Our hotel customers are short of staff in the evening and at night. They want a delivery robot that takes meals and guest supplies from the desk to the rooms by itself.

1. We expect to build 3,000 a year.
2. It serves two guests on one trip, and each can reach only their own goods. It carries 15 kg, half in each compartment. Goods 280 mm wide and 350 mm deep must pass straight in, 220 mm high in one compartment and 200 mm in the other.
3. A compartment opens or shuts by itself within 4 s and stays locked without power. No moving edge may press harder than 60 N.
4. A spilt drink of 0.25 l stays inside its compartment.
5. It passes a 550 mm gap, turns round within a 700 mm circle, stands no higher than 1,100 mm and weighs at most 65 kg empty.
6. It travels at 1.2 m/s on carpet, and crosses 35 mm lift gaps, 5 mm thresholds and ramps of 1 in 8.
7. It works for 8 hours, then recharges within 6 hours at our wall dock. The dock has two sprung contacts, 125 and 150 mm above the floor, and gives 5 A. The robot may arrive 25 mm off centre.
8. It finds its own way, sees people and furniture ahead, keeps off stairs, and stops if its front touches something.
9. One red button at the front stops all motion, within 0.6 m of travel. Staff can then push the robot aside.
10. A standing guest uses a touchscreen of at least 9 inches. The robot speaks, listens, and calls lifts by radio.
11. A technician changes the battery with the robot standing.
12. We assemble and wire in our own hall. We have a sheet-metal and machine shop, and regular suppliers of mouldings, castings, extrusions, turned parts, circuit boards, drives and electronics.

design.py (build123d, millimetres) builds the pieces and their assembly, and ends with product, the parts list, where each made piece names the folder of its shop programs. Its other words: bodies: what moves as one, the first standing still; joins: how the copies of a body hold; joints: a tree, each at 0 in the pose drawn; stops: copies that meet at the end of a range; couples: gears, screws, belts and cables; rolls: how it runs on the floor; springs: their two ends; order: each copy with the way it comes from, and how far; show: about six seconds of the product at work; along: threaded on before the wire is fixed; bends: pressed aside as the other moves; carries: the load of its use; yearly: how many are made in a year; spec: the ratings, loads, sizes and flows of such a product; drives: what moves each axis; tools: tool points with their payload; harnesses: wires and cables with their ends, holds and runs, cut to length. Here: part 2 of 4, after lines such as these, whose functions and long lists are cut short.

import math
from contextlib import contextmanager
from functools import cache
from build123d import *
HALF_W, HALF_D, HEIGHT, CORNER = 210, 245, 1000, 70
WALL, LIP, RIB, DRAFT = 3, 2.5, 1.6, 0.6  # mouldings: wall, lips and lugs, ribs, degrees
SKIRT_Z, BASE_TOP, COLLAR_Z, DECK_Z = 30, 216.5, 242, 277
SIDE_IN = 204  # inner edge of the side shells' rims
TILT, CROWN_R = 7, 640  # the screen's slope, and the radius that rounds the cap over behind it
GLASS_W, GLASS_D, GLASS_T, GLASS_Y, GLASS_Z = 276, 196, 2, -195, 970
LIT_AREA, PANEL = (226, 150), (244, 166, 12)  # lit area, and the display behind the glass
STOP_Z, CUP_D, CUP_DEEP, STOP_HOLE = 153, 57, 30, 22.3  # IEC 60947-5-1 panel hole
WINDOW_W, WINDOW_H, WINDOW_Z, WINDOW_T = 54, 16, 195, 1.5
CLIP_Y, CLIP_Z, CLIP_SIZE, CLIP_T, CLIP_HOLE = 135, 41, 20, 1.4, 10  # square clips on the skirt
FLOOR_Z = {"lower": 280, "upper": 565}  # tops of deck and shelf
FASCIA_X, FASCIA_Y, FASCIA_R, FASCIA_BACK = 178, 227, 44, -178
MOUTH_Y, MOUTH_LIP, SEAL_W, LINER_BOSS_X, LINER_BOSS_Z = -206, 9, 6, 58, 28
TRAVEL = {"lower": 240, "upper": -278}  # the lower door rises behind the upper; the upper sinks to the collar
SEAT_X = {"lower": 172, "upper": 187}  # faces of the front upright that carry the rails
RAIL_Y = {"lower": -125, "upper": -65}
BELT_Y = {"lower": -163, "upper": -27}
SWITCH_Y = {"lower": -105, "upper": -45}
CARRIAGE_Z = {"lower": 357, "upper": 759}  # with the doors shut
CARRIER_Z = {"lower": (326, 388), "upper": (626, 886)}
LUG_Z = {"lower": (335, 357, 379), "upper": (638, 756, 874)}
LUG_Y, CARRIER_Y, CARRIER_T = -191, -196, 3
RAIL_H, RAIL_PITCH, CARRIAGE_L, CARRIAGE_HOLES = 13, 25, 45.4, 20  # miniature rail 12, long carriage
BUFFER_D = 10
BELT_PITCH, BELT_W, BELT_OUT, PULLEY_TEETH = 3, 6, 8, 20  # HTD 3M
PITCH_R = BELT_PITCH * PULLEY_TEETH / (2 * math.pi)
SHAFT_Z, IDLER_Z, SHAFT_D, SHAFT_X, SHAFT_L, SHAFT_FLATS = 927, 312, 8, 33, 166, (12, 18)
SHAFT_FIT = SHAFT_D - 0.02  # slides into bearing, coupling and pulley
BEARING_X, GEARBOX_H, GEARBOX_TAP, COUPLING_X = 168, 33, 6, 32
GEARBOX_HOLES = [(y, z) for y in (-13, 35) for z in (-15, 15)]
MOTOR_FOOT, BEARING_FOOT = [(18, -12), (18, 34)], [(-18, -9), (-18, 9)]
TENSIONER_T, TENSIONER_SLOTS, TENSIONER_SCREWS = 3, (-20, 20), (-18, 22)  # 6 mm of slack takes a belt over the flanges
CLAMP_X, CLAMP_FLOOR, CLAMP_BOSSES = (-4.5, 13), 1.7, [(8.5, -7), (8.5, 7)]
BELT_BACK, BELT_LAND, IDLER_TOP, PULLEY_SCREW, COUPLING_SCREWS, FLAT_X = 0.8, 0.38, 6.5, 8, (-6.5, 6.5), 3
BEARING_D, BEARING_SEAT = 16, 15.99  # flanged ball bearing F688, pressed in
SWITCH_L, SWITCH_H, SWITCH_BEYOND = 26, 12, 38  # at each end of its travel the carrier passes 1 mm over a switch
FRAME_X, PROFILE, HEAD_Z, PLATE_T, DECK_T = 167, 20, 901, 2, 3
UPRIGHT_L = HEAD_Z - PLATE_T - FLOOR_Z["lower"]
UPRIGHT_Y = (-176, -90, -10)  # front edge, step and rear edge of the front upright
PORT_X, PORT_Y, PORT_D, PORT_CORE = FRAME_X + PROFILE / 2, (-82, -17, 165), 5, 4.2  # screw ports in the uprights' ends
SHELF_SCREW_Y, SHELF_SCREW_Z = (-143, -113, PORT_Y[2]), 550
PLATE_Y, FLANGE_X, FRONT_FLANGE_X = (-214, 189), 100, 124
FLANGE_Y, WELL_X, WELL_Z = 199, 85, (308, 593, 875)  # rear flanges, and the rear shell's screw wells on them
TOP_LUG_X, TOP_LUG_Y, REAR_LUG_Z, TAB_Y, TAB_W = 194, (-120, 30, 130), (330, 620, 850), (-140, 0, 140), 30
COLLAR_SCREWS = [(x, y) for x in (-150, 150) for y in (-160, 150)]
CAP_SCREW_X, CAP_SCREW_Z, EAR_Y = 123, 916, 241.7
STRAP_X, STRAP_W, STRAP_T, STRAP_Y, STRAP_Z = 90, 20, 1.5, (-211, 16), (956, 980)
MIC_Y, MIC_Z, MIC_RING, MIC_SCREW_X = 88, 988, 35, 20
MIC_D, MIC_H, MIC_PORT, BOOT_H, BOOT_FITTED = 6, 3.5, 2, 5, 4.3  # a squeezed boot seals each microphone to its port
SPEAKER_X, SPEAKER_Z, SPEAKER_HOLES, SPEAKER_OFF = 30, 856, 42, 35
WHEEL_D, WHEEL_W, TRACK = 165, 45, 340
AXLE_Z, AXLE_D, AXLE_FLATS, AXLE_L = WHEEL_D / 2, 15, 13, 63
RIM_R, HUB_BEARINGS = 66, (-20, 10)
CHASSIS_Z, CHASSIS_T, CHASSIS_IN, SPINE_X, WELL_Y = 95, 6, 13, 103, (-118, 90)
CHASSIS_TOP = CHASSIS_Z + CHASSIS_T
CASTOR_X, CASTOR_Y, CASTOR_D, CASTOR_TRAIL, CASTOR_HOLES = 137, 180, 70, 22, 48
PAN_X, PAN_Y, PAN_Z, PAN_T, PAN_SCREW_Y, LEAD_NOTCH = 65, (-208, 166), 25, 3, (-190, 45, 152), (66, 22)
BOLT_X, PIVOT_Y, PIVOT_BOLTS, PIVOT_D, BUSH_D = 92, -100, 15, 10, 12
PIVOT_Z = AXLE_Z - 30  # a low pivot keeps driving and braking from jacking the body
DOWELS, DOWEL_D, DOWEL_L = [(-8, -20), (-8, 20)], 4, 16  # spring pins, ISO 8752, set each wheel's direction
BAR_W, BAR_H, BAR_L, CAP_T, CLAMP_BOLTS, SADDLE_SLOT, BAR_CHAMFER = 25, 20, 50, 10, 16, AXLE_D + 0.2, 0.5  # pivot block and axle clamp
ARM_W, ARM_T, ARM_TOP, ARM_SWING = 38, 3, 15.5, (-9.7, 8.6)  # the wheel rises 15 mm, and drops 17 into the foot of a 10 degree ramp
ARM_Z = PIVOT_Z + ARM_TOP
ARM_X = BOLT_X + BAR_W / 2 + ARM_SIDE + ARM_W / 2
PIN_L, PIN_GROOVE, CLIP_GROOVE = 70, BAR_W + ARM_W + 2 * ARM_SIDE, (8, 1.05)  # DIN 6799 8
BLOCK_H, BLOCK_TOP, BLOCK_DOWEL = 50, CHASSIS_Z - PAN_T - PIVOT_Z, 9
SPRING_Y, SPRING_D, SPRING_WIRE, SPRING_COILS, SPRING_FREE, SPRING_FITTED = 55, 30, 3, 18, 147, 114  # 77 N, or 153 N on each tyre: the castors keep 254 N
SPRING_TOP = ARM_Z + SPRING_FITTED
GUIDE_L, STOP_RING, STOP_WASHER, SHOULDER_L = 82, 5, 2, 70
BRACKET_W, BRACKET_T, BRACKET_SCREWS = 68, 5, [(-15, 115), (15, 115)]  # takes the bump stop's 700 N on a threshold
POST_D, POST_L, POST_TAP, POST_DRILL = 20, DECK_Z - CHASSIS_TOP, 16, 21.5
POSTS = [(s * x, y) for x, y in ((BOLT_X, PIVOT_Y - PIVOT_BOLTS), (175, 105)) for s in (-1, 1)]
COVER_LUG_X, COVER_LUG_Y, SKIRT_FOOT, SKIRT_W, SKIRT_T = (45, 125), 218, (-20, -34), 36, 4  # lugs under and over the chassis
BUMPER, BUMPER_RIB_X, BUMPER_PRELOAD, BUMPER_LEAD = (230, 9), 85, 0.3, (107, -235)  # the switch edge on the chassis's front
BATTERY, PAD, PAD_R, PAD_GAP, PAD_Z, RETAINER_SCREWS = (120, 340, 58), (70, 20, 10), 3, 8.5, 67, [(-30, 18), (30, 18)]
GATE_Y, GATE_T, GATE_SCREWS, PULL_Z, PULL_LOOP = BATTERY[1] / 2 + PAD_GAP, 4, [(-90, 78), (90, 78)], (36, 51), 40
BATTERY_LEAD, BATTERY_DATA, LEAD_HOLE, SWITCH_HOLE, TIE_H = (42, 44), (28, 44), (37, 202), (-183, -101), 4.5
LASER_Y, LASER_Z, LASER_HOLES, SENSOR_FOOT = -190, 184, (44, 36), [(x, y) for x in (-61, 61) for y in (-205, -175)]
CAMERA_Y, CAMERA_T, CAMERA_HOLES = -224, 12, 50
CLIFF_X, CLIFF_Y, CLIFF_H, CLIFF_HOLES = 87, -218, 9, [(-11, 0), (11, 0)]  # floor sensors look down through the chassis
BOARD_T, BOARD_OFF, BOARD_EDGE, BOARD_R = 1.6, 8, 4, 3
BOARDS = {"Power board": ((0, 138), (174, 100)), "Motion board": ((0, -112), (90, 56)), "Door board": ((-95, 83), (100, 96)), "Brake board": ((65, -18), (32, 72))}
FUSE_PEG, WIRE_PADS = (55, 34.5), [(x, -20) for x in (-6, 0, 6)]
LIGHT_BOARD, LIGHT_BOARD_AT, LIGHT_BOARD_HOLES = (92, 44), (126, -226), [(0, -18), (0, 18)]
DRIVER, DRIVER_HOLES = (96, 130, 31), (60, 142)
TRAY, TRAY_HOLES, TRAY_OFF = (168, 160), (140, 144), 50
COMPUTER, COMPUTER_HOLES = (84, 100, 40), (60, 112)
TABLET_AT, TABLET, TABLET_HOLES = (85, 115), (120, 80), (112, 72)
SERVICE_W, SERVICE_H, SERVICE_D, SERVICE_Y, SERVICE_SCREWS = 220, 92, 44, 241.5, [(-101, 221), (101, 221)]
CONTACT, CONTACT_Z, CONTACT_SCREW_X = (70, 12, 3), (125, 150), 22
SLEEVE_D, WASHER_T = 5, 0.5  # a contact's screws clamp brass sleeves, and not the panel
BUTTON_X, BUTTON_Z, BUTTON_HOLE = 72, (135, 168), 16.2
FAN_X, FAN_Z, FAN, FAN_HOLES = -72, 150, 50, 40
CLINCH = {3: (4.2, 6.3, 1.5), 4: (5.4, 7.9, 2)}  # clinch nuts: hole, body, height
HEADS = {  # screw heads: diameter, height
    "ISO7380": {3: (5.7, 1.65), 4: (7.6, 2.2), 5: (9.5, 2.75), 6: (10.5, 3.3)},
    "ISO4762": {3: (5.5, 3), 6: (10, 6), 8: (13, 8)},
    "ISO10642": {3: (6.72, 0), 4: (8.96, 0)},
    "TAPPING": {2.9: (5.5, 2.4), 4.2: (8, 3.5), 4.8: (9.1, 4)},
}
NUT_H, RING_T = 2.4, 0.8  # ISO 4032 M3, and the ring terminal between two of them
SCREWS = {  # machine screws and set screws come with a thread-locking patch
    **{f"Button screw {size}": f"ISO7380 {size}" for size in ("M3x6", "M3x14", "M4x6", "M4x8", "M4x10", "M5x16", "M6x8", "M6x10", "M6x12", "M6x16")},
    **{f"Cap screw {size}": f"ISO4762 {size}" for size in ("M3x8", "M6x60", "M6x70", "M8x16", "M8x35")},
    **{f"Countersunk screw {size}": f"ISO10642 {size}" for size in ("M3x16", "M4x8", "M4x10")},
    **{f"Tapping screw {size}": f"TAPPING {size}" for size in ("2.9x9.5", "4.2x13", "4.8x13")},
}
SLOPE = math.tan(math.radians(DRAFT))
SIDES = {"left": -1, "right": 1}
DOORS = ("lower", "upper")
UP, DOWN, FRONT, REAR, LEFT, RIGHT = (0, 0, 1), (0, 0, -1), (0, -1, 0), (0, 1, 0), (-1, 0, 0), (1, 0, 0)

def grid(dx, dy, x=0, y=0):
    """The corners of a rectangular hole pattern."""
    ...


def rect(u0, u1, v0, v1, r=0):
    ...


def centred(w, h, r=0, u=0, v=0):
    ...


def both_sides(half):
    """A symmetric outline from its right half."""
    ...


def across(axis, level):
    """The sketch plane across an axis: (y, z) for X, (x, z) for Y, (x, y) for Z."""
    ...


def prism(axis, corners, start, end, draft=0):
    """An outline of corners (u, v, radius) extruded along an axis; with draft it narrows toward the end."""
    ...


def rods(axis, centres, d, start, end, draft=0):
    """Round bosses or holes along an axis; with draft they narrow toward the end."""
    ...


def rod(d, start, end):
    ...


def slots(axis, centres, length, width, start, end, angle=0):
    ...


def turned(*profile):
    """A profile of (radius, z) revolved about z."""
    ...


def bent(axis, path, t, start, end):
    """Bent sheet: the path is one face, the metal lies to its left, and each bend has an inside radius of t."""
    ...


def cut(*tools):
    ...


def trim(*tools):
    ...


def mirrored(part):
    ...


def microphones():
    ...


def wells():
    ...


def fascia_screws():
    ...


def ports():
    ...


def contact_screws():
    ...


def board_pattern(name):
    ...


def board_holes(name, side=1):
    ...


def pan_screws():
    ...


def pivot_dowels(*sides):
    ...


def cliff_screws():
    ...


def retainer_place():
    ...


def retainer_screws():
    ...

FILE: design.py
def make_spring_bracket():
    top, wall = SPRING_TOP - CHASSIS_TOP, WELL_Y[1]
    with BuildPart() as bracket:
        add(bent("X", [(SPRING_Y - 17, top), (wall, top), (wall, 0), (BRACKET_SCREWS[0][1] + 12, 0)], BRACKET_T, -BRACKET_W / 2, BRACKET_W / 2))
        cut(rods("Z", BRACKET_SCREWS, 6.6, 0, BRACKET_T), rods("Z", [(0, SPRING_Y)], 9, top, top + BRACKET_T))
    return bracket.part


def make_suspension_spring():
    return ring(SPRING_D, SPRING_D - 2 * SPRING_WIRE, 0, SPRING_FITTED)


def make_skirt_bracket():
    hole = CLIP_Z - CHASSIS_TOP
    with BuildPart() as bracket:
        add(bent("Y", [(0, hole - 9), (0, SKIRT_T), (SKIRT_FOOT[1] - 8, SKIRT_T)], SKIRT_T, -SKIRT_W / 2, SKIRT_W / 2))
        cut(rods("Z", [(x, 0) for x in SKIRT_FOOT], 4.5, 0, SKIRT_T), rods("X", [(0, hole)], 4, -SKIRT_T, 0))
    return bracket.part


def make_sensor_bracket():
    top, front = LASER_Z - CHASSIS_TOP - PLATE_T, LASER_Y - 27
    with BuildPart() as bracket:
        add(bent("Y", both_sides([(-70, 0), (-44, 0), (-44, top)]), PLATE_T, front, LASER_Y + 30))
        add(bent("X", [(CAMERA_Y, top + 22), (CAMERA_Y, top), (front, top)], PLATE_T, -34, 34))
        cut(rods("Z", SENSOR_FOOT, 4.5, 0, PLATE_T), rods("Z", grid(*LASER_HOLES, 0, LASER_Y), 3.4, top, top + PLATE_T))
        cut(rods("Y", [(s * CAMERA_HOLES / 2, WINDOW_Z - CHASSIS_TOP) for s in (-1, 1)], 3.4, CAMERA_Y, CAMERA_Y + PLATE_T))
    return bracket.part


def make_driver_tray():
    with BuildPart() as tray:
        add(prism("Z", centred(*TRAY, 8), 0, PLATE_T))
        cut(rods("Z", grid(*TRAY_HOLES), 4.5, 0, PLATE_T), rods("Z", grid(*DRIVER_HOLES), CLINCH[4][0], 0, PLATE_T))
        cut(rods("Z", board_holes("Brake board", -1) + board_holes("Brake board"), CLINCH[3][0], 0, PLATE_T))
    return tray.part


# ---- Tower frame


def flange_holes(which):
    """Holes in the rear flange of a bay's floor: for the liner's screws, and the rear shell's nuts."""
    z = FLOOR_Z[which] + LINER_BOSS_Z
    return [hole for x, d in ((LINER_BOSS_X, 4.5), (WELL_X, CLINCH[4][0])) for hole in rods("Y", [(-x, z), (x, z)], d, FLANGE_Y - DECK_T, FLANGE_Y)]


def make_deck():
    half = [(168, PLATE_Y[0], 30), (168, UPRIGHT_Y[0], 2), (200, UPRIGHT_Y[0], 4), (200, PLATE_Y[1], 14)]
    with BuildPart() as deck:
        add(prism("Z", both_sides(half), DECK_Z, DECK_Z + DECK_T))
        add(bent("X", [(PLATE_Y[1], DECK_Z), (FLANGE_Y, DECK_Z), (FLANGE_Y, WELL_Z[0] + 14)], DECK_T, -FLANGE_X, FLANGE_X))
        for centres, d in ((POSTS, 6.6), (ports(), PORT_D + 0.5), (COLLAR_SCREWS, CLINCH[4][0])):
            cut(rods("Z", centres, d, DECK_Z, DECK_Z + DECK_T))
        cut(flange_holes("lower"))
    return deck.part


def make_shelf():
    z, x, front, drop = FLOOR_Z["upper"] - PLATE_T, FRAME_X - 7, WALL - FASCIA_Y, SHELF_SCREW_Z - 10
    with BuildPart() as shelf:
        add(prism("Z", rect(-x, x, *PLATE_Y, 8), z, z + PLATE_T))
        add(bent("Y", both_sides([(-FRAME_X, drop), (-FRAME_X, z + PLATE_T)])[::-1], PLATE_T, UPRIGHT_Y[0], PORT_Y[2] + 12))
        add(bent("X", [(PLATE_Y[1], z), (FLANGE_Y, z), (FLANGE_Y, WELL_Z[1] + 14)], PLATE_T, -FLANGE_X, FLANGE_X))
        add(bent("X", [(PLATE_Y[0], z + PLATE_T), (front, z + PLATE_T), (front, drop)], PLATE_T, -FRONT_FLANGE_X, FRONT_FLANGE_X))
        cut(flange_holes("upper"), rods("Y", fascia_screws()[:2], CLINCH[4][0], front, front + PLATE_T))
        cut(rods("X", [(y, SHELF_SCREW_Z) for y in SHELF_SCREW_Y], 4.5, -FRAME_X, FRAME_X))
    return shelf.part


def bearing_place(which, side):
    return Location((side * BEARING_X, BELT_Y[which], HEAD_Z), (0, 0, 90 - 90 * side))


def motor_bracket_place(which):
    return Pos(GEARBOX_H / 2, BELT_Y[which], HEAD_Z)


def head_nuts():
    """Where the head plate has M4 nuts under it."""
    feet = [motor_bracket_place(d) * Pos(*p) for d in DOORS for p in MOTOR_FOOT]
    feet += [bearing_place(d, s) * Pos(*p) for d in DOORS for s in (-1, 1) for p in BEARING_FOOT]
    return [tuple(p.position)[:2] for p in feet] + [(s * TOP_LUG_X, y) for s in (-1, 1) for y in TOP_LUG_Y]


def head_standoffs():
    return board_holes("Door board") + grid(*TABLET_HOLES, *TABLET_AT)


def make_head_plate():
    z, front, edge = HEAD_Z - PLATE_T, WALL - FASCIA_Y, SIDE_IN - 2
    lower, upper, notch = BELT_Y["lower"] + 17, BELT_Y["upper"], SEAT_X["upper"] + 1
    half = [(SEAT_X["lower"], PLATE_Y[0], 32), (SEAT_X["lower"], lower, 3), (edge, lower, 3), (edge, upper - 16, 3), (notch, upper - 16, 3), (notch, upper + 16, 3), (edge, upper + 16, 3), (edge, PLATE_Y[1], 14)]
    with BuildPart() as plate:
        add(prism("Z", both_sides(half), z, HEAD_Z))
        add(bent("X", [(front, STRAP_Z[0] + 4), (front, z), (PLATE_Y[0], z)], PLATE_T, -FRONT_FLANGE_X, FRONT_FLANGE_X))
        add(bent("X", [(FLANGE_Y, SPEAKER_Z - 30), (FLANGE_Y, HEAD_Z), (PLATE_Y[1], HEAD_Z)], PLATE_T, -FLANGE_X, FLANGE_X))
        for x in (-CAP_SCREW_X, CAP_SCREW_X):
            add(bent("X", [(PLATE_Y[1], z), (EAR_Y, z), (EAR_Y, CAP_SCREW_Z + 8)], PLATE_T, x - 14, x + 14))
            cut(rods("Y", [(x, CAP_SCREW_Z)], CLINCH[4][0], EAR_Y - PLATE_T, EAR_Y))
        for centres, d in ((ports(), PORT_D + 0.5), (head_nuts(), CLINCH[4][0]), (head_standoffs(), CLINCH[3][0]), ([SWITCH_HOLE], 12)):
            cut(rods("Z", centres, d, z, HEAD_Z))
        cut(rods("Y", fascia_screws()[2:], CLINCH[4][0], front, front + PLATE_T))
        cut(slots("Y", [(s * STRAP_X, STRAP_Z[0] - 1) for s in (-1, 1)], STRAP_W + 3, 2.4, front, front + PLATE_T))
        for centres, d in ((wells()[4:], CLINCH[4][0]), (grid(SPEAKER_HOLES, SPEAKER_HOLES, SPEAKER_X, SPEAKER_Z), CLINCH[3][0])):
            cut(rods("Y", centres, d, FLANGE_Y - PLATE_T, FLANGE_Y))
    return plate.part


def rail_length(which):
    return abs(TRAVEL[which]) + 45


def rail_middle(which):
    return CARRIAGE_Z[which] + TRAVEL[which] / 2


def rail_holes(which):
    count = int((rail_length(which) - 10) // RAIL_PITCH) + 1
    return [RAIL_PITCH * (k - (count - 1) / 2) for k in range(count)]


def rail_screws(which):
    """Heights of a rail's screws: every third hole, counted from both ends."""
    holes = rail_holes(which)
    return [rail_middle(which) + h for k, h in enumerate(holes) if min(k, len(holes) - 1 - k) % 3 == 0]


def travel_ends(which, beyond):
    return [rail_middle(which) + s * (abs(TRAVEL[which]) / 2 + beyond) for s in (-1, 1)]


def upright_section():
    """The front upright's outline and its void: a web for the lower door's rail and a box for the upper one's."""
    front, step, back = UPRIGHT_Y
    web, box = SEAT_X.values()
    outline = [(FRAME_X, front, 1), (web, front, 1), (web, step, 2), (box, step, 1), (box, back, 1), (FRAME_X, back, 1)]
    return outline, rect(FRAME_X + 3, box - 5, PORT_Y[0] + 6, PORT_Y[1] - 6, 2)


def upright_threads(switches):
    """The front upright's side holes as (face's x, y, z, thread)."""
    holes = [(SEAT_X["lower"], y, SHELF_SCREW_Z, 4) for y in SHELF_SCREW_Y[:2]]
    for which, x in SEAT_X.items():
        holes += [(x, RAIL_Y[which], z, 3) for z in rail_screws(which)]
        holes += [(x, RAIL_Y[which], z, 4) for z in travel_ends(which, (CARRIAGE_L + BUFFER_D) / 2)]
        holes += [(x, BELT_Y[which], IDLER_Z + z, 4) for z in TENSIONER_SCREWS]
        holes += [(x, SWITCH_Y[which], z, 3) for z in travel_ends(which, SWITCH_BEYOND) if switches]
    return [(x, y, z - FLOOR_Z["lower"], d) for x, y, z, d in holes]


def port_threads(centres):
    return rods("Z", centres, PORT_D, 0, POST_TAP) + rods("Z", centres, PORT_D, UPRIGHT_L - POST_TAP, UPRIGHT_L)


def front_profile():
    outline, void = upright_section()
    with BuildPart() as profile:
        add(prism("Z", outline, 0, UPRIGHT_L))
        cut(prism("Z", void, 0, UPRIGHT_L), rods("Z", [(PORT_X, y) for y in PORT_Y[:2]], PORT_CORE, 0, UPRIGHT_L))
    return profile.part


def front_upright(switches):
    with BuildPart() as upright:
        add(front_profile())
        cut(port_threads([(PORT_X, y) for y in PORT_Y[:2]]))
        cut([hole for x, y, z, d in upright_threads(switches) for hole in rods("X", [(y, z)], d, x - 7, x)])
    return upright.part


def make_right_upright():
    return front_upright(False)


def make_left_upright():
    return mirrored(front_upright(True))


def rear_profile():
    half = PROFILE / 2
    groove = both_sides([(2.6, half - 6), (5.5, half - 3.1), (5.5, half - 1.8), (3.1, half - 1.8), (3.1, half + 1)])  # slot 6
    with BuildPart() as upright:
        add(prism("Z", centred(PROFILE, PROFILE, 1.5), 0, UPRIGHT_L))
        with PolarLocations(0, 4):
            cut(prism("Z", groove, 0, UPRIGHT_L))
        cut(rod(PORT_CORE, 0, UPRIGHT_L))
    return upright.part


def make_rear_upright():
    with BuildPart() as upright:
        add(rear_profile())
        cut(port_threads([(0, 0)]))
    return upright.part


def make_screen_strap():
    """It carries the display, and its nose hooks the cap into the head plate."""
    under = (GLASS_T + PANEL[2]) / math.cos(math.radians(TILT))
    knees = [(GLASS_Y + (z + under - GLASS_Z) / math.tan(math.radians(TILT)), z) for z in STRAP_Z]
    with BuildPart() as strap:
        add(bent("X", [(STRAP_Y[1] + 7, STRAP_Z[1]), *knees[::-1], (-FASCIA_Y - 1, STRAP_Z[0])], STRAP_T, -STRAP_W / 2, STRAP_W / 2))
        cut(rods("Z", [(0, y) for y in STRAP_Y], 3.4, HEAD_Z, HEIGHT))
    return strap.part


# ---- Door drives


def clamp_way(which):
    """Toward the rail, along y, from the middle of a belt."""
    return math.copysign(1, RAIL_Y[which] - BELT_Y[which])


def clamp_screws(which):
    return [(BELT_Y[which] + clamp_way(which) * (PITCH_R + u), CARRIAGE_Z[which] + v) for u, v in CLAMP_BOSSES]


def carrier(which, outline):
    with BuildPart() as blade:
        add(prism("X", outline, 0, CARRIER_T))
        cut(rods("X", grid(CARRIAGE_HOLES, CARRIAGE_HOLES, RAIL_Y[which], CARRIAGE_Z[which]) + clamp_screws(which), 3.4, 0, CARRIER_T))
        cut(rods("X", [(LUG_Y, z) for z in LUG_Z[which]], 3, 0, CARRIER_T))
    return blade.part


def make_lower_carrier():
    return carrier("lower", rect(CARRIER_Y, SWITCH_Y["lower"] + 3, *CARRIER_Z["lower"], 3))


def make_upper_carrier():
    (z0, z1), z, back = CARRIER_Z["upper"], CARRIAGE_Z["upper"], BELT_Y["upper"] - 4
    neck, root = RAIL_Y["upper"] - 30, CARRIER_Y + 28
    return carrier("upper", [(CARRIER_Y, z0, 3), (root, z0, 6), (neck, z - 31, 12), (back, z - 31, 6), (back, z + 31, 6), (neck, z + 31, 12), (root, z1, 6), (CARRIER_Y, z1, 3)])


def make_belt_clamp():
    """The belt lies in a toothed slot on x = 0."""
    floor, top = CLAMP_FLOOR, 8.5
    ridges = [(x, k * BELT_PITCH + y) for k in range(-3, 4) for x, y in ((-1.6, -0.9), (-0.45, -0.35), (-0.45, 0.35), (-1.6, 0.9))]
    with BuildPart() as clamp:
        add(prism("Z", rect(*CLAMP_X, -12.5, 12.5, 1), 0, floor))
        add(prism("Z", [(-3.6, -11), (-1.6, -11), *ridges, (-1.6, 11), (-3.6, 11)], floor, top, DRAFT))
        add(prism("Z", rect(BELT_BACK - 0.1, 3, -11, 11), floor, top, DRAFT))
        add(rods("Z", CLAMP_BOSSES, 6.4, floor, top, 1))
        cut(rods("Z", CLAMP_BOSSES, 2.5, 0, top))
    return clamp.part


def make_tensioner():
    with BuildPart() as plate:
        add(prism("Z", centred(59, 18, 3), 0, TENSIONER_T))
        cut(slots("Z", [(x, 0) for x in TENSIONER_SLOTS], 12.5, 4.5, 0, TENSIONER_T), rod(3, 0, TENSIONER_T))
    return plate.part


def make_motor_bracket():
    z = SHAFT_Z - HEAD_Z
    with BuildPart() as bracket:
        add(bent("Y", [(0, z + 22), (0, 0), (27, 0)], PLATE_T, -20, 42))
        cut(rods("X", [(0, z)], 14, 0, PLATE_T), rods("X", [(u, z + v) for u, v in GEARBOX_HOLES], 4.5, 0, PLATE_T))
        cut(rods("Z", MOTOR_FOOT, 4.5, 0, PLATE_T))
    return bracket.part


def make_bearing_bracket():
    z = SHAFT_Z - HEAD_Z
    with BuildPart() as bracket:
        add(bent("Y", [(-27, 0), (0, 0), (0, z + 15)], DECK_T, -16, 16))
        fillet(bracket.edges().filter_by(Axis.X).group_by(Axis.Z)[-1], 12)
        cut(rods("X", [(0, z)], BEARING_SEAT, -DECK_T, 0), rods("Z", BEARING_FOOT, 4.5, 0, DECK_T))
    return bracket.part


def make_half_shaft():
    with BuildPart() as shaft:
        add(rod(SHAFT_FIT, 0, SHAFT_L))
        chamfer(shaft.edges().filter_by(GeomType.CIRCLE), BAR_CHAMFER)
        for start, end in ((0, SHAFT_FLATS[0]), (SHAFT_L - SHAFT_FLATS[1], SHAFT_L)):
            cut(prism("Z", rect(FLAT_X, SHAFT_D, -SHAFT_D, SHAFT_D), start, end))
    return shaft.part


def bare_board(size, holes):
    with BuildPart() as board:
        add(prism("Z", centred(*size, BOARD_R), 0, BOARD_T))
        cut(rods("Z", holes, 3.2, 0, BOARD_T))
    return board.part


def cornered_board(name):
    return bare_board(BOARDS[name][1], board_pattern(name))


def make_power_board():
    with BuildPart() as board:
        add(cornered_board("Power board"))
        cut(rods("Z", [FUSE_PEG], 2.4, 0, BOARD_T))
    return board.part


def make_motion_board():
    return cornered_board("Motion board")


def make_door_board():
    return cornered_board("Door board")


def make_brake_board():
    with BuildPart() as board:
        add(cornered_board("Brake board"))
        cut(rods("Z", WIRE_PADS, 1.7, 0, BOARD_T))
    return board.part


def make_light_board():
    return bare_board(LIGHT_BOARD, LIGHT_BOARD_HOLES)


# ---- Bought units

# Sockets by unit: kind, middle of the mouth, way out, way along the pins
SOCKETS = {
    "Servo driver": {
        "supply": ("XT60", (22, 54, DRIVER[2]), UP, RIGHT),
        "enable": ("JST PH 4", (-4, 56, DRIVER[2]), UP, RIGHT),
        "can": ("JST XH 3", (0, -56, DRIVER[2]), UP, RIGHT),
        **{f"{name} phases": ("MR30", (s * 30, 8, DRIVER[2]), UP, RIGHT) for name, s in SIDES.items()},
        **{f"{name} encoder": ("JST PH 7", (s * 30, -10, DRIVER[2]), UP, RIGHT) for name, s in SIDES.items()},
    },
    "Navigation computer": {
        "supply": ("JST VH 2", (5, COMPUTER[1] / 2, 22), REAR, RIGHT),
        "network": ("RJ45", (-22, COMPUTER[1] / 2, 22), REAR, RIGHT),
        "serial": ("JST PH 3", (-26, -COMPUTER[1] / 2, 24), FRONT, RIGHT),
        "laser": ("JST PH 4", (14, -COMPUTER[1] / 2, 24), FRONT, RIGHT),
        "camera": ("JST GH 5", (32, -COMPUTER[1] / 2, 24), FRONT, RIGHT),
    },
    "Display computer": {
        "supply": ("JST XH 4", (-50, -14, 8), UP, REAR),
        "network": ("RJ45", (-TABLET[0] / 2, 20, 9), LEFT, REAR),
        "display": ("JST GH 15", (-18, -30, 8), UP, RIGHT),
        "microphones": ("JST PH 4", (14, -30, 8), UP, RIGHT),
        "speaker": ("JST PH 2", (-10, 32, 8), UP, RIGHT),
        "4G": ("U.FL", (20, 32, 4), UP, RIGHT),
        "Wi-Fi": ("U.FL", (40, 32, 4), UP, RIGHT),
    },
    "Laser scanner": {"data": ("JST PH 4", (14, 28, 14), REAR, RIGHT)},
    "Depth camera": {"data": ("JST GH 5", (30, 0, CAMERA_T / 2), RIGHT, REAR)},
    "Floor sensor": {"data": ("JST PH 3", (0, 0, CLIFF_H), UP, RIGHT)},
    "Door motor can": {"lead": ("JST PH 6", (0, -100, -GEARBOX_H), DOWN, RIGHT)},
    "Microphone array": {"data": ("JST PH 4", (0, -16, -7), DOWN, RIGHT)},
    "Screen panel": {"data": ("JST GH 15", (50, 70, -GLASS_T - PANEL[2]), DOWN, RIGHT)},
}
# Plugs: pitch, what the housing adds to the row of pins, thickness, depth in the socket
PLUGS = {"JST XH": (2.5, 2.3, 5.7, 5), "JST PH": (2, 1.8, 4.5, 4.5), "JST GH": (1.25, 1.2, 4.2, 3), "JST VH": (3.96, 0, 8.5, 7), "XT60": (0, 14, 6.8, 8), "MR30": (0, 11.7, 5.5, 6), "RJ45": (0, 11.8, 6.8, 13), "U.FL": (0, 2, 2, 0.8)}


def sockets(unit, wall=0):
    """The hollows of a unit's sockets or, with a wall, their housings."""
    rooms = []
    for kind, mouth, out, row in SOCKETS[unit].values():
        pitch, extra, thick, deep = PLUGS[kind[:6]]
        wide = pitch * int(kind[6:] or 0) + extra
        rooms.append(Plane(mouth, row, out) * prism("Z", centred(wide + 0.2 + 2 * wall, thick + 0.2 + 2 * wall), -deep - 2 * wall, 0))
    return rooms


def ring(outside, bore, start, end):
    with BuildPart() as part:
        add(rod(outside, start, end))
        cut(rod(bore, start, end))
    return part.part


def hexagon(flats, start, end):
    with BuildPart() as part:
        with BuildSketch(Plane.XY.offset(start)):
            RegularPolygon(flats / 2, 6, major_radius=False)
        extrude(amount=end - start)
    return part.part


def make_hub_stator():
    """The hub motor's fixed part: hollow shaft, inner bearing rings, encoder and a core of 27 teeth."""
    with BuildPart() as stator:
        with BuildSketch(Plane.XY.offset(-9)):
            Circle(55.4)
            with PolarLocations(48, 27):
                Rectangle(18, 3, mode=Mode.SUBTRACT)
            Circle(34, mode=Mode.SUBTRACT)
        extrude(amount=20)
        add([*rod(70, -1, 3), *rod(46, 3, 7), *rod(AXLE_D, -AXLE_L, 19)])
        add([bearing for z in HUB_BEARINGS for bearing in rod(21, z, z + 9)])
        for side in (-1, 1):
            cut(prism("Z", centred(4, AXLE_D, 0, side * (AXLE_FLATS / 2 + 2)), -AXLE_L, -WHEEL_W / 2 - 3))
        cut(rod(9, -AXLE_L, -4), rods("X", [(0, -6)], 7, 0, AXLE_D))
    return stator.part


def make_hub_winding():
    with BuildPart() as winding:
        with Locations((0, 0, 1)):
            with PolarLocations(46.5, 27):
                Box(13, 2.8, 20)
        add([ring(106, 80, -13, -9), ring(106, 80, 11, 14)])
    return winding.part


def make_hub_rotor():
    """The hub motor's shell, with its lid and the outer rings of two 6002 bearings."""
    half = WHEEL_W / 2
    with BuildPart() as rotor:
        add(turned((8, -half), (22, -half), (26, 3 - half), (RIM_R, 3 - half), (RIM_R, half - 3), (RIM_R - 5, half - 3), (24, half - 1), (22, half), (0, half), (0, 20), (16, 20), (16, 10), (20, 10), (22, 16), (RIM_R - 5, 15), (RIM_R - 5, -14), (22, -15), (20, -11), (16, -11), (16, -20), (13, -20), (13, -21), (8, -21)))
        add([ring(32, 21.1, z, z + 9) for z in HUB_BEARINGS])
    return rotor.part


def make_hub_magnets():
    with BuildPart() as magnets:
        add(ring(2 * RIM_R - 10, 112, -10, 12))
        with PolarLocations(56.5, 30):
            Box(4, 1.5, 30, mode=Mode.SUBTRACT)
    return magnets.part


def make_tyre():
    with BuildPart() as tyre:
        add(ring(WHEEL_D, 2 * RIM_R, -WHEEL_W / 2, WHEEL_W / 2))
        fillet(tyre.edges().filter_by(GeomType.CIRCLE).group_by(SortBy.RADIUS)[-1], 8)
        cut([ring(WHEEL_D + 2, WHEEL_D - 4, z - 1, z + 1) for z in (-11, -4, 4, 11)])
    return tyre.part


def make_castor_plate():
    with BuildPart() as plate:
        add(prism("Z", centred(60, 60, 6), -2, 0))
        add(turned((0, -2), (14, -2), (18, -6), (4, -6), (4, -12.2), (6, -12.2), (4, -14), (0, -14)))
        cut(rods("Z", grid(CASTOR_HOLES, CASTOR_HOLES), 6.2, -2, 0))
    return plate.part


def make_castor_fork():
    axle = (CASTOR_TRAIL, CASTOR_D / 2 - CHASSIS_Z)
    with BuildPart() as fork:
        add(bent("Y", both_sides([(14.5, axle[1] - 12), (14.5, -10)]), 2, -20, 40))
        trim(prism("X", [(-20, -9), (-20, -18), (axle[0] - 7, axle[1] - 9, 6), (axle[0] + 10, axle[1] - 9, 6), (20, -18), (20, -9)], -20, 20))
        add(turned((0, -10), (20, -10), (18, -6.1), (0, -6.1)))
        cut(rod(8.2, -14, 0))
        add(rods("X", [axle], 6, -17, 17) + rods("X", [axle], 10, 14.5, 17) + rods("X", [axle], 10, -17, -14.5))
    return fork.part


def make_castor_wheel():
    with BuildPart() as wheel:
        add(rod(CASTOR_D, -10, 10))
        fillet(wheel.edges().filter_by(GeomType.CIRCLE), 5)
        cut(ring(48, 16, 4, 10), ring(48, 16, -10, -4))
        add(rod(16, -12.3, 12.3))
        cut(rod(6.2, -13, 13))
    return wheel.part


def make_battery():
    with BuildPart() as pack:
        add(prism("Y", rect(-BATTERY[0] / 2, BATTERY[0] / 2, 0, BATTERY[2], 6), -BATTERY[1] / 2, BATTERY[1] / 2))
        chamfer([e for f in pack.faces().filter_by(Axis.Y) for e in f.edges()], 2)
        add(rods("Y", [BATTERY_LEAD], 14, 0, BATTERY[1] / 2 + 3) + rods("Y", [BATTERY_DATA], 8, 0, BATTERY[1] / 2 + 3))
    return pack.part


def make_pull_strap():
    """An endless webbing round the pack, which stands off its rear end as a handle."""
    x, y = BATTERY[0] / 2, BATTERY[1] / 2
    with BuildPart() as strap:
        add(prism("Z", both_sides([(x + 1, -y - 1, 3), (x + 1, y + PULL_LOOP + 1, 31)]), *PULL_Z))
        cut(prism("Z", both_sides([(x, -y, 2), (x, y + PULL_LOOP, 30)]), *PULL_Z))
    return strap.part


def rail_section(play):
    """Miniature rail 12: 12 wide and 8 high, with a ball track in each side."""
    return both_sides([(6 + play, -play), (6 + play, 3.6), (5 + play, 4.6), (5 + play, 5.4), (6 + play, 6.4), (6 + play, 8 + play)])


def make_rail(which):
    with BuildPart() as rail:
        add(prism("X", rail_section(0), -rail_length(which) / 2, rail_length(which) / 2))
        with Locations(*[(x, 0, 8) for x in rail_holes(which)]):
            CounterBoreHole(1.75, 3, 4.5)
    return rail.part


def make_carriage():
    with BuildPart() as carriage:
        add(prism("Z", centred(32.4, 27), 3, RAIL_H))
        add(prism("Z", centred(CARRIAGE_L, 26), 3, RAIL_H - 0.5))
        cut(prism("X", rail_section(0.08), -CARRIAGE_L, CARRIAGE_L), rods("Z", grid(CARRIAGE_HOLES, CARRIAGE_HOLES), 3, RAIL_H - 3.5, RAIL_H))
    return carriage.part


def make_door_gearbox():
    with BuildPart() as gearbox:
        add(prism("Z", rect(-20, 20, -40, 18, 3), -GEARBOX_H, 0))
        add(rod(13, -GEARBOX_H - 1, 1))
        cut(rod(SHAFT_D + 0.1, -GEARBOX_H - 1, 1), rods("Z", [(z, -y) for y, z in GEARBOX_HOLES], 4, -GEARBOX_TAP, 0))
    return gearbox.part


def make_door_motor_can():
    with BuildPart() as can:
        add(rods("Y", [(0, -GEARBOX_H / 2)], 31.5, -92, -40))
        add(prism("Y", rect(-14, 14, -GEARBOX_H, -3, 5), -106, -92))  # Hall encoder
        cut(sockets("Door motor can"))
    return can.part


def make_door_motor_shaft():
    with BuildPart() as shaft:
        add(rod(SHAFT_D, -GEARBOX_H - 15, 15))
        chamfer(shaft.edges().filter_by(GeomType.CIRCLE), 0.4)
        cut([prism("Z", rect(FLAT_X, SHAFT_D, -SHAFT_D, SHAFT_D), z, z + 12) for z in (3, -GEARBOX_H - 15)])
    return shaft.part


def make_coupling():
    with BuildPart() as coupling:
        add(ring(18, SHAFT_D, -12, 12))
        chamfer(coupling.edges().filter_by(GeomType.CIRCLE), 0.4)
        cut(rods("X", [(0, z) for z in COUPLING_SCREWS], 4, 0, 9))
    return coupling.part


@cache
def toothed_wheel():
    """Twenty HTD 3M grooves between two flanges, about z = 0."""
    with BuildPart() as wheel:
        with BuildSketch():
            Circle(PITCH_R - BELT_LAND)
            with PolarLocations(PITCH_R, PULLEY_TEETH, start_angle=180 / PULLEY_TEETH):
                Polygon((0, 1.3), (-1.65, 0.55), (-1.65, -0.55), (0, -1.3), align=None, mode=Mode.SUBTRACT)
        extrude(amount=BELT_W / 2 + 0.5, both=True)
        add([flange for s in (-1, 1) for flange in rod(23, s * (BELT_W / 2 + 0.5), s * (BELT_W / 2 + 1.5))])
    return wheel.part


def make_pulley():
    with BuildPart() as pulley:
        add(toothed_wheel())
        add(rod(17, BELT_W / 2 + 1, PULLEY_SCREW + 4))
        cut(rod(SHAFT_D, -BELT_W, 2 * PULLEY_SCREW), rods("X", [(0, PULLEY_SCREW)], 4, 0, 9))
    return pulley.part


def make_idler_wheel():
    with BuildPart() as wheel:
        add(toothed_wheel())
        cut(rod(7.1, -BELT_W, BELT_W), rod(9.1, -3.05, 3.05))
    return wheel.part


def make_idler_sleeve():
    with BuildPart() as sleeve:
        add([ring(7, 3.1, TENSIONER_T - BELT_OUT, IDLER_TOP), ring(9, 3.1, -3, 3)])
    return sleeve.part


def belt_point(s, out):
    """The point that lies s along the belt's pitch line and that far outside it."""
    span, wrap = SHAFT_Z - IDLER_Z, math.pi * PITCH_R
    if s >= span + wrap:
        x, y = belt_point(s - span - wrap, out)
        return span - x, -y
    angle = max(s - span, 0) / PITCH_R
    return min(s, span) + (PITCH_R + out) * math.sin(angle), (PITCH_R + out) * math.cos(angle)


def make_belt():
    span = SHAFT_Z - IDLER_Z
    tooth = [(0.45, -BELT_LAND), (1, -1.5), (2, -1.5), (2.55, -BELT_LAND)]
    inside = [belt_point(k * BELT_PITCH + s, out) for k in range(2 * span // BELT_PITCH + PULLEY_TEETH) for s, out in tooth]
    with BuildSketch() as back:
        with Locations((span / 2, 0)):
            SlotCenterToCenter(span, 2 * (PITCH_R + BELT_BACK))
    with BuildPart() as belt:
        extrude(Pos(0, 0, -BELT_W / 2) * Face(back.wire(), [Wire.make_polygon(inside)]), BELT_W, UP, clean=False)
    return belt.part


def finned_box(unit, size, holes, fins):
    """A metal case on a base plate with four holes, with grooves in its top."""
    w, d, h = size
    with BuildPart() as case:
        add(prism("Z", centred(w, holes[1] + 12, 4), 0, 2))
        add(prism("Z", centred(w, d, 3), 2, h))
        cut([prism("Z", centred(3, fins[1], 0, 6 * k), h - 7, h) for k in range(-fins[0], fins[0] + 1)])
        cut(rods("Z", grid(*holes), 4.5, 0, 2), sockets(unit))
    return case.part


def make_display_computer():
    with BuildPart() as board:
        add(sockets("Display computer", 2))
        add([prism("Z", centred(30, 30, 1, 2, 2), 0, 9), prism("Z", centred(28, 30, 1, 38, 4), 0, 5), prism("Z", centred(12, 16, 0, -54, 20), 0, 4)])
        split(bisect_by=Plane.XY, keep=Keep.TOP)
        add(bare_board(TABLET, grid(*TABLET_HOLES)))
        cut([prism("Z", centred(2, 30, 0, 2 + 4 * k, 2), 4, 9) for k in range(-3, 4)], sockets("Display computer"))
    return board.part


def make_microphone_array():
    with BuildPart() as array:
        add(rod(2 * MIC_RING + 10, -BOARD_T, 0))
        add(prism("Z", centred(13, 7, 0, 0, -16), -7, 0))
        add(rods("Z", [(x, y - MIC_Y) for x, y in microphones()], MIC_D, 0, MIC_H))
        cut(rods("Z", [(-MIC_SCREW_X, 0), (MIC_SCREW_X, 0)], 3.2, -BOARD_T, 0), sockets("Microphone array"))
    return array.part


def make_laser_scanner():
    with BuildPart() as scanner:
        add(rod(50, 0, COLLAR_Z - LASER_Z - 2))
        fillet(scanner.edges().sort_by(Axis.Z)[-1], 3)
        add(prism("Z", centred(56, 56, 6), 0, 25))
        cut(rods("Z", grid(*LASER_HOLES), 3, 0, 5), sockets("Laser scanner"))
    return scanner.part


def make_depth_camera():
    with BuildPart() as camera:
        add(prism("Z", centred(60, 16, 3), 0, CAMERA_T))
        cut(rods("Z", [(x, 0) for x in (-18, 0, 18)], 7, CAMERA_T - 1, CAMERA_T), rods("Z", [(s * CAMERA_HOLES / 2, 0) for s in (-1, 1)], 3, 0, 5), sockets("Depth camera"))
    return camera.part


def make_floor_sensor():
    with BuildPart() as sensor:
        add([prism("Z", centred(30, 14, 3), 0, 2), prism("Z", centred(14, 14, 1), 0, CLIFF_H)])
        cut(rods("Z", CLIFF_HOLES, 3.2, 0, 2), rod(6, 0, 1), sockets("Floor sensor"))
    return sensor.part


def make_end_switch():
    with BuildPart() as switch:
        add(prism("Z", centred(SWITCH_L, 8, 1), 0, SWITCH_H))
        with Locations((0, 0, SWITCH_H)):
            CounterBoreHole(1.6, 3, SWITCH_H - 3)
    return switch.part


def make_stop_body():
    with BuildPart() as body:
        add([*rod(29.5, 0, 8), *rod(22, -14, 0)])
        cut(rod(14.2, -6, 8), ring(24, 20.8, -12.8, -11.2))
    return body.part


def make_stop_head():
    with BuildPart() as head:
        add(rod(30, 14, CUP_DEEP - 2))
        fillet(head.edges().sort_by(Axis.Z)[-1], 6)
        add(rod(14, -1, 14))
    return head.part


def make_stop_contacts():
    with BuildPart() as block:
        add(prism("Z", centred(29, 29, 2), -20, -11))
        add([prism("Z", centred(9.7, 30, 0, x), -44, -20) for x in (-5, 5)])
        cut(turned((0, -14), (11, -14), (11, -12.8), (10.5, -12.8), (11, -11.2), (11, -11), (0, -11)))
    return block.part


def make_push_button():
    with BuildPart() as button:
        add(turned((0, -24), (7, -24), (7, -16), (8, -16), (8, 0), (9.5, 0), (9, 1.8), (6.3, 1.8), (6.3, 1), (6, 1), (6, 1.6), (0, 1.6)))
        add([prism("Z", centred(0.5, 2.8, 0, x), -30, -24) for x in (-3, 3)])
    return button.part


def make_fan():
    with BuildPart() as fan:
        add(prism("Z", centred(FAN, FAN, 4), 0, 15))
        cut(rod(FAN - 3, 0, 15), rods("Z", grid(FAN_HOLES, FAN_HOLES), 4.3, 0, 15))
        add([*rod(25, 0, 14), prism("Z", centred(FAN - 1, 3), 0, 2), prism("Z", centred(3, FAN - 1), 0, 2)])
        with Locations((0, 0, 8.5)):
            with PolarLocations(16, 7):
                Box(12, 11, 1, rotation=(45, 0, 0))
    return fan.part


def make_speaker():
    with BuildPart() as speaker:
        add(prism("Z", centred(52, 52, 5), 0, 2))
        add(turned((0, -30), (18, -30), (18, -16), (14, -16), (24, 0), (0, 0)))
        cut(turned((0, -6), (8, -8), (22, 2), (0, 2)), rods("Z", grid(SPEAKER_HOLES, SPEAKER_HOLES), 3.4, 0, 2))
        add(prism("Z", rect(-7, 7, 14, 25), -9, -7.5))  # solder tags
    return speaker.part


def make_bumper_edge():
    """A hollow rubber switch edge; it closes after 1 mm, and is the spring that returns the front cover."""
    back = CHASSIS_IN - HALF_D
    nose = back - BUMPER[1]
    with BuildPart() as edge:
        add(prism("X", [(back, CHASSIS_Z), (back, CHASSIS_TOP), (nose, CHASSIS_TOP, 2), (nose, CHASSIS_Z, 2)], -BUMPER[0] / 2, BUMPER[0] / 2))
    return edge.part


def make_aerial():
    with BuildPart() as aerial:
        add([prism("Z", centred(60, 16, 1), 0, 0.8), prism("Z", centred(5, 4), 0, 3)])
    return aerial.part


def make_tie_mount():
    with BuildPart() as mount:
        add([prism("Z", centred(19, 19, 2), 0, 1.5), prism("Z", centred(9, 7), 0, TIE_H)])
        cut(prism("Z", centred(5, 7), 1.5, 3.2))
    return mount.part

def make_grommet(hole, panel):
    with BuildPart() as grommet:
        add([*rod(hole, 0, panel), *rod(hole + 4, -2, 0), *rod(hole + 4, panel, panel + 2)])
        cut(rod(hole - 4, -2, panel + 2))
    return grommet.part


# ---- Standard parts


def make_screw(name):
    """A screw by its name in SCREWS; its head bears on z = 0."""
    standard, size = SCREWS[name].split()
    d, length = map(float, size.lstrip("M").split("x"))
    r, (across_head, high) = d / 2, HEADS[standard][d]
    rim = across_head / 2
    head = {
        "ISO7380": [(r, 0), (rim, 0), (rim, 0.15 * high), (0.9 * rim, 0.4 * high), (0.7 * rim, 0.75 * high), (0.42 * rim, high)],
        "ISO4762": [(r, 0), (rim, 0), (rim, 0.9 * high), (0.9 * rim, high)],
        "TAPPING": [(r, 0), (rim, 0), (rim, 0.6 * high), (0.65 * rim, high)],
        "ISO10642": [(r, r - rim), (rim, 0)],
    }[standard]
    tip = [(0.2 * r, -length), (r, 0.8 * d - length)] if standard == "TAPPING" else [(0.76 * r, -length), (r, 0.12 * d - length)]
    with BuildPart() as screw:
        add(turned((0, -length), *tip, *head, (0, high)))
        cut(hexagon(0.62 * d, high - 0.35 * d, high))
    return screw.part


def make_set_screw():
    with BuildPart() as screw:
        add(turned((0, -5), (1.5, -5), (2, -4.5), (2, 0), (0, 0)))
        cut(hexagon(2, -1.6, 0))
    return screw.part


def make_nut(d, flats, high):
    with BuildPart() as nut:
        add(hexagon(flats, 0, high))
        cut(rod(d, 0, high))
    return nut.part


def make_clinch_nut(d):
    shank, body, high = CLINCH[d]
    with BuildPart() as nut:
        add([ring(shank, d, -0.9, 0), ring(body, d, 0, high)])
    return nut.part


def make_standoff(d, length):
    with BuildPart() as standoff:
        add([hexagon(1.5 * d + 1, 0, length), *rod(d, -6, 0)])
        cut(rod(d, length - 2 * d, length))
    return standoff.part


def make_slot_nut():
    with BuildPart() as nut:
        add(prism("X", both_sides([(2.8, -5.4), (5.1, -3), (5.1, -1.8), (2.9, -1.8), (2.9, -0.4)]), -6, 6))
        cut(rod(4, -6, 0))
    return nut.part


def make_shoulder_screw():
    with BuildPart() as screw:
        add([*rod(16, 0, 7), *rod(10, -SHOULDER_L, 0), *rod(8, -SHOULDER_L - 13, 0)])
        cut(hexagon(5, 3, 7))
    return screw.part


def make_spring_pin():
    r = DOWEL_D / 2
    with BuildPart() as pin:
        add(turned((r - 0.8, 0), (r - 0.4, 0), (r, -0.75), (r, 0.75 - DOWEL_L), (r - 0.4, -DOWEL_L), (r - 0.8, -DOWEL_L)))
        cut(prism("Z", rect(0, r, -0.25, 0.25), -DOWEL_L, 0))
    return pin.part


def make_bush():
    with BuildPart() as bush:
        add([ring(18, PIVOT_D + 0.04, 0, 1), ring(BUSH_D + 0.08, PIVOT_D + 0.04, -6, 0)])  # its outside before it is pressed in, its bore after
    return bush.part


def make_e_clip():
    with BuildPart() as clip:
        add(ring(16, 8, 0, 1))
        cut(prism("Z", [(0, -3.4), (9, -4.6), (9, 4.6), (0, 3.4)], 0, 1))
    return clip.part


def make_buffer():
    with BuildPart() as buffer:
        add([*rod(BUFFER_D, 0, 10), *rod(4, -5, 0)])
    return buffer.part


def make_bearing_outer():
    with BuildPart() as outer:
        add([ring(BEARING_D, 10.7, -3.9, 1.1), ring(18, 10.7, 0, 1.1)])
        cut(rod(12.1, -2.45, -0.35))
    return outer.part


def make_bearing_inner():
    with BuildPart() as inner:
        add([ring(10.6, SHAFT_D, -3.9, 1.1), ring(12, SHAFT_D, -2.4, -0.4)])
    return inner.part


# ---- Where each copy lies, and the order in which they go together

PLACES, BODIES, JOINS, JOINTS, COUPLES, STOPS, SPRINGS, DRIVES, WHEELS = {}, {"body": []}, [], [], [], [], [], [], []
BENCHES = [[]]


def facing(point, way, x=None):
    """A place whose z points that way."""
    return Location(Plane(point, x or (UP if abs(way[2]) < 0.5 else RIGHT), way))


def on_face(way, level, centres, frame=Location()):
    """Places on the face that looks that way."""
    plane = across("XYZ"[[abs(v) for v in way].index(1)], level)
    return [frame * facing(plane.from_local_coords(c), way) for c in centres]


def lay(piece, place, body="body"):
    """Books one copy, and gives its name."""
    PLACES.setdefault(piece, []).append(place)
    name = f"{piece}-{len(PLACES[piece])}"
    BODIES.setdefault(body, []).append(name)
    return name


def step(names, way, travel=80, **how):
    BENCHES[-1].append({"put": names, **({"from": list(way), "travel": travel} if way and BENCHES[-1] else {}), **how})
    return names


def fit(piece, place=Location(), way=UP, travel=80, body="body", join=None, **how):
    """One copy, which comes from that way."""
    name = lay(piece, place, body)
    if join:
        JOINS.append([name, *join])
    return step([name], way, travel, **how)[0]


def fasten(piece, places, body="body", join=None, travel=45, **how):
    """Like copies, each of which comes along its own z."""
    names = [lay(piece, place, body) for place in places]
    JOINS.extend([name, *join] for name in names if join)
    return step(names, tuple(Plane(places[0]).z_dir), travel, **how)


@contextmanager
def group(name, way=UP, travel=200, **how):
    """What is built on a bench of its own, and then comes from that way."""
    BENCHES.append([])
    yield
    steps = BENCHES.pop()
    BENCHES[-1].append({"group": name, "steps": steps})
    step(["@" + name], way, travel, **how)


def joint(name, on, at, axis, kind="hinge", **more):
    JOINTS.append({"name": name, "type": kind, "on": on, "moves": name, "at": list(at), "axis": list(axis), **more})


def build_chassis():
    plate = fit("Chassis plate", Pos(0, 0, CHASSIS_Z))
    fit("Battery grommet", Pos(*LEAD_HOLE, CHASSIS_Z), join=(plate, "snap"))
    for x, y in grid(2 * CASTOR_X, 2 * CASTOR_Y):
        name, seat = f"{'front' if y < 0 else 'rear'} {'left' if x < 0 else 'right'} castor", Pos(x, y, CHASSIS_Z)
        hub = (x, y + CASTOR_TRAIL, CASTOR_D / 2)
        parts = step([lay("Castor plate", seat), lay("Castor fork", seat, name), lay("Castor wheel", facing(hub, RIGHT), name + " wheel")], DOWN)
        fasten("Button screw M6x8", on_face(DOWN, CHASSIS_Z - 2, grid(CASTOR_HOLES, CASTOR_HOLES, x, y)))
        joint(name, "body", seat.position, UP)
        joint(name + " wheel", name, hub, RIGHT)
        WHEELS.append([name + " wheel", parts[2]])
    with group("battery pan", DOWN):
        pan = fit("Battery pan")
        fasten("Clinch nut M4", on_face(FRONT, GATE_Y - PAN_T, GATE_SCREWS), join=(pan, "press"))
    fasten("Button screw M6x10", on_face(DOWN, CHASSIS_Z - PAN_T, pan_screws()))
    for name, side in SIDES.items():
        with group(name + " pivot", DOWN):
            block = fit("Pivot block", Location((side * BOLT_X, PIVOT_Y, PIVOT_Z), (0, 0, 90 - 90 * side)))
            fasten("Pivot pin", on_face((side, 0, 0), side * (BOLT_X - BAR_W / 2), [(PIVOT_Y, PIVOT_Z)]), join=(block, "press"))
            fasten("Spring pin", on_face(UP, CHASSIS_TOP - 0.5, pivot_dowels(side)), join=(block, "press"))
        fasten("Cap screw M6x60", on_face(DOWN, CHASSIS_Z - PAN_T - BLOCK_H, [(side * BOLT_X, PIVOT_Y + PIVOT_BOLTS)]), travel=80)
    fasten("Deck post", on_face(UP, CHASSIS_TOP, POSTS))
    fasten("Cap screw M6x70", on_face(DOWN, CHASSIS_Z - PAN_T - BLOCK_H, POSTS[:2]), travel=80)
    fasten("Button screw M6x16", on_face(DOWN, CHASSIS_Z, POSTS[2:]))


def build_suspension(name, side):
    arm, wheel, out, x = name + " suspension", name + " wheel", (side, 0, 0), side * ARM_X
    hub, rod_top = facing((side * TRACK / 2, 0, AXLE_Z), out), SPRING_TOP - GUIDE_L
    with group(name + " drive", out, 150):
        channel = fit("Swing arm", Pos(x, PIVOT_Y, PIVOT_Z), body=arm)
        for s in (-1, 1):
            fasten("Pivot bush", on_face((s, 0, 0), x + s * ARM_W / 2, [(PIVOT_Y, PIVOT_Z)]), arm, (channel, "press"))
        with group(name + " saddle"):
            saddle = fit("Axle saddle", Pos(x, 0, ARM_Z), body=arm)
            fasten("Spring pin", on_face(DOWN, ARM_Z - ARM_T, DOWELS, Pos(x, 0)), arm, (saddle, "press"))
        motor = step([lay("Hub stator", hub, arm), *[lay(piece, hub, wheel) for piece in ("Hub rotor", "Hub magnets", "Tyre")], lay("Hub winding", hub, arm)], out)
        fit("Axle cap", Pos(x, 0, AXLE_Z + AXLE_FLATS / 2 + CAP_T), body=arm)
        fasten("Cap screw M8x35", on_face(DOWN, ARM_Z - ARM_T, [(x, -CLAMP_BOLTS), (x, CLAMP_BOLTS)]), arm)  # 7 N m: the cap squeezes the axle's flats
    fit("Pivot clip", facing((side * (BOLT_X - BAR_W / 2 + PIN_GROOVE), PIVOT_Y, PIVOT_Z), out), DOWN)
    spring = fit("Suspension spring", Pos(x, SPRING_Y, ARM_Z))
    with group(name + " spring seat"):
        fit("Spring bracket", Pos(x, 0, CHASSIS_TOP))
        guide = fit("Spring guide", Pos(x, SPRING_Y, rod_top), DOWN)
        fasten("Cap screw M8x16", on_face(UP, SPRING_TOP + BRACKET_T, [(x, SPRING_Y)]))
        rubber = fit("Rubber stop ring", Pos(x, SPRING_Y, rod_top - STOP_RING), DOWN, join=(guide, "glue"))
        bump = fit("Washer M10", Pos(x, SPRING_Y, rod_top - STOP_RING - STOP_WASHER), DOWN, join=(rubber, "glue"))
    fasten("Button screw M6x12", on_face(UP, CHASSIS_TOP + BRACKET_T, BRACKET_SCREWS, Pos(x, 0)))
    with group(name + " guide rod", DOWN):
        screw = fit("Shoulder screw", facing((x, SPRING_Y, rod_top - SHOULDER_L), DOWN))
        rubber = fit("Rubber stop ring", Pos(x, SPRING_Y, rod_top - SHOULDER_L), UP, 100, join=(screw, "press"))
        droop = fit("Washer M10", Pos(x, SPRING_Y, rod_top - SHOULDER_L + STOP_RING), UP, 100, join=(rubber, "glue"))
    joint(arm, "body", (x, PIVOT_Y, PIVOT_Z), RIGHT, range=list(ARM_SWING))  # it droops only into a dip in the floor
    joint(wheel, arm, hub.position, RIGHT)
    STOPS.extend({"joint": arm, "at": at, "between": [channel, stop]} for at, stop in zip(ARM_SWING, (droop, bump)))
    SPRINGS.append({"copy": spring, "from": ["body", [x, SPRING_Y, SPRING_TOP]], "to": [arm, [x, SPRING_Y, ARM_Z]]})
    DRIVES.append({"joint": wheel, "by": motor[:2], "rated": 6.5, "peak": 13, "speed": 1044})
    WHEELS.append([wheel, motor[3]])


def fit_battery():
    """Two screws at the skirt free the rear cover, and two from behind the gate; the pack is then drawn out by its strap."""
    with group("front retainer", FRONT):
        retainer = fit("Battery retainer", retainer_place())
        fasten("Clinch nut M4", on_face(UP, PLATE_T, RETAINER_SCREWS, retainer_place()), join=(retainer, "press"))
    fasten("Button screw M4x8", on_face(DOWN, PAN_Z, retainer_screws()))
    with group("battery", REAR, 450):
        pack = fit("Battery", Pos(0, 0, PAN_Z + PAN_T))
        fit("Pull strap", way=DOWN, join=(pack, "glue"))
        fasten("Battery pad", on_face(UP, PAN_Z + PAN_T + BATTERY[2], [(0, -110), (0, 110)]), join=(pack, "glue"))
        for x, end in ((0, -1), (-17, 1)):
            fasten("Battery pad", [facing((x, end * BATTERY[1] / 2, PAD_Z), (0, end, 0), RIGHT)], join=(pack, "glue"))
    fit("Battery gate", way=REAR)
    fasten("Button screw M4x10", on_face(REAR, GATE_Y + GATE_T, GATE_SCREWS))


def fit_board(name, z, side=1):
    x, y = BOARDS[name][0]
    fit(name, Pos(side * x, y, z + BOARD_OFF))
    fasten("Button screw M3x6", on_face(UP, z + BOARD_OFF + BOARD_T, board_holes(name, side)))


TIES = {}


def fit_tie(name, on, point, way, along, body="body"):
    """An adhesive mount for a cable tie."""
    TIES[name] = (fit("Tie mount", facing(point, way, along), way, 20, body, (on, "glue")), Vector(point), Vector(way), along)


def build_base_electrics():
    fit_battery()
    fit("Bumper edge", way=FRONT, join=("Chassis plate-1", "glue"))
    fasten("Floor sensor", [Pos(side * CLIFF_X, CLIFF_Y, CHASSIS_TOP) for side in (-1, 1)])
    fasten("Button screw M3x6", on_face(UP, CHASSIS_TOP + 2, cliff_screws()))
    for name in ("Power board", "Motion board"):
        fasten("Board standoff", on_face(UP, CHASSIS_TOP, board_holes(name)))
        fit_board(name, CHASSIS_TOP)
    fit("Navigation computer", Pos(0, 0, CHASSIS_TOP))
    fasten("Button screw M4x8", on_face(UP, CHASSIS_TOP + 2, grid(*COMPUTER_HOLES)))
    for name, y in (("link front", -42), ("link rear", 42)):
        fit_tie(name, "Chassis plate-1", (-54, y, CHASSIS_TOP), UP, REAR)
    for name, side in SIDES.items():
        fit_tie(name + " front", "Chassis plate-1", (side * 84, -150, CHASSIS_TOP), UP, REAR)
    tray_z = CHASSIS_TOP + TRAY_OFF
    fasten("Tray standoff", on_face(UP, CHASSIS_TOP, grid(*TRAY_HOLES)))
    with group("driver tray"):
        tray = fit("Driver tray", Pos(0, 0, tray_z))
        fasten("Clinch nut M4", on_face(DOWN, tray_z, grid(*DRIVER_HOLES)), join=(tray, "press"))
        fasten("Clinch standoff", on_face(UP, tray_z, board_holes("Brake board", -1) + board_holes("Brake board")), join=(tray, "press"))
        driver = fit("Servo driver", Pos(0, 0, tray_z + PLATE_T))
        fasten("Button screw M4x8", on_face(UP, tray_z + PLATE_T + 2, grid(*DRIVER_HOLES)))
        for name, side in SIDES.items():
            fit_board("Brake board", tray_z + PLATE_T, side)
            fit_tie(name + " motor", tray, (side * 72, 46, tray_z + PLATE_T), UP, REAR)
            fit_tie(name + " phases", driver, (side * 37, -52, tray_z + PLATE_T + DRIVER[2]), UP, REAR)
    fasten("Button screw M4x8", on_face(UP, tray_z + PLATE_T, grid(*TRAY_HOLES)))
    with group("sensors"):
        fit("Sensor bracket", Pos(0, 0, CHASSIS_TOP))
        fit("Depth camera", facing((0, CAMERA_Y, WINDOW_Z), FRONT, RIGHT), FRONT)
        fasten("Button screw M3x6", on_face(REAR, CAMERA_Y + PLATE_T, [(s * CAMERA_HOLES / 2, WINDOW_Z) for s in (-1, 1)]))
        fit("Laser scanner", Pos(0, LASER_Y, LASER_Z))
        fasten("Button screw M3x6", on_face(DOWN, LASER_Z - PLATE_T, grid(*LASER_HOLES, 0, LASER_Y)))
    fasten("Button screw M4x8", on_face(UP, CHASSIS_TOP + PLATE_T, SENSOR_FOOT))
    inside = SERVICE_Y - WALL
    with group("service panel", REAR):
        fit("Service panel")
        fasten("Charging contact", [facing((0, SERVICE_Y, z), REAR, RIGHT) for z in CONTACT_Z])
        fasten("Countersunk screw M3x16", on_face(REAR, SERVICE_Y + CONTACT[2], contact_screws()))
        for piece, y in (("Contact sleeve", SERVICE_Y), ("Washer M3", inside), ("Nut M3", inside - WASHER_T)):
            fasten(piece, on_face(FRONT, y, contact_screws()))
        fasten("Nut M3", on_face(FRONT, inside - WASHER_T - NUT_H - RING_T, contact_screws()[1::2]))
        for piece, z in zip(("Release button", "Power button"), BUTTON_Z):
            fit(piece, facing((BUTTON_X, SERVICE_Y, z), REAR, RIGHT), REAR)
        fasten("Button nut", on_face(FRONT, inside, [(BUTTON_X, z) for z in BUTTON_Z]))
        fit("Fan", facing((FAN_X, inside, FAN_Z), FRONT), FRONT)
        fasten("Tapping screw 4.8x13", on_face(REAR, SERVICE_Y, grid(FAN_HOLES, FAN_HOLES, FAN_X, FAN_Z)))
    fasten("Button screw M4x8", on_face(UP, CHASSIS_TOP + WALL + (SERVICE_SCREWS[0][1] + SERVICE_D + 1.5 - SERVICE_Y) * SLOPE, SERVICE_SCREWS))


FITTED = {}
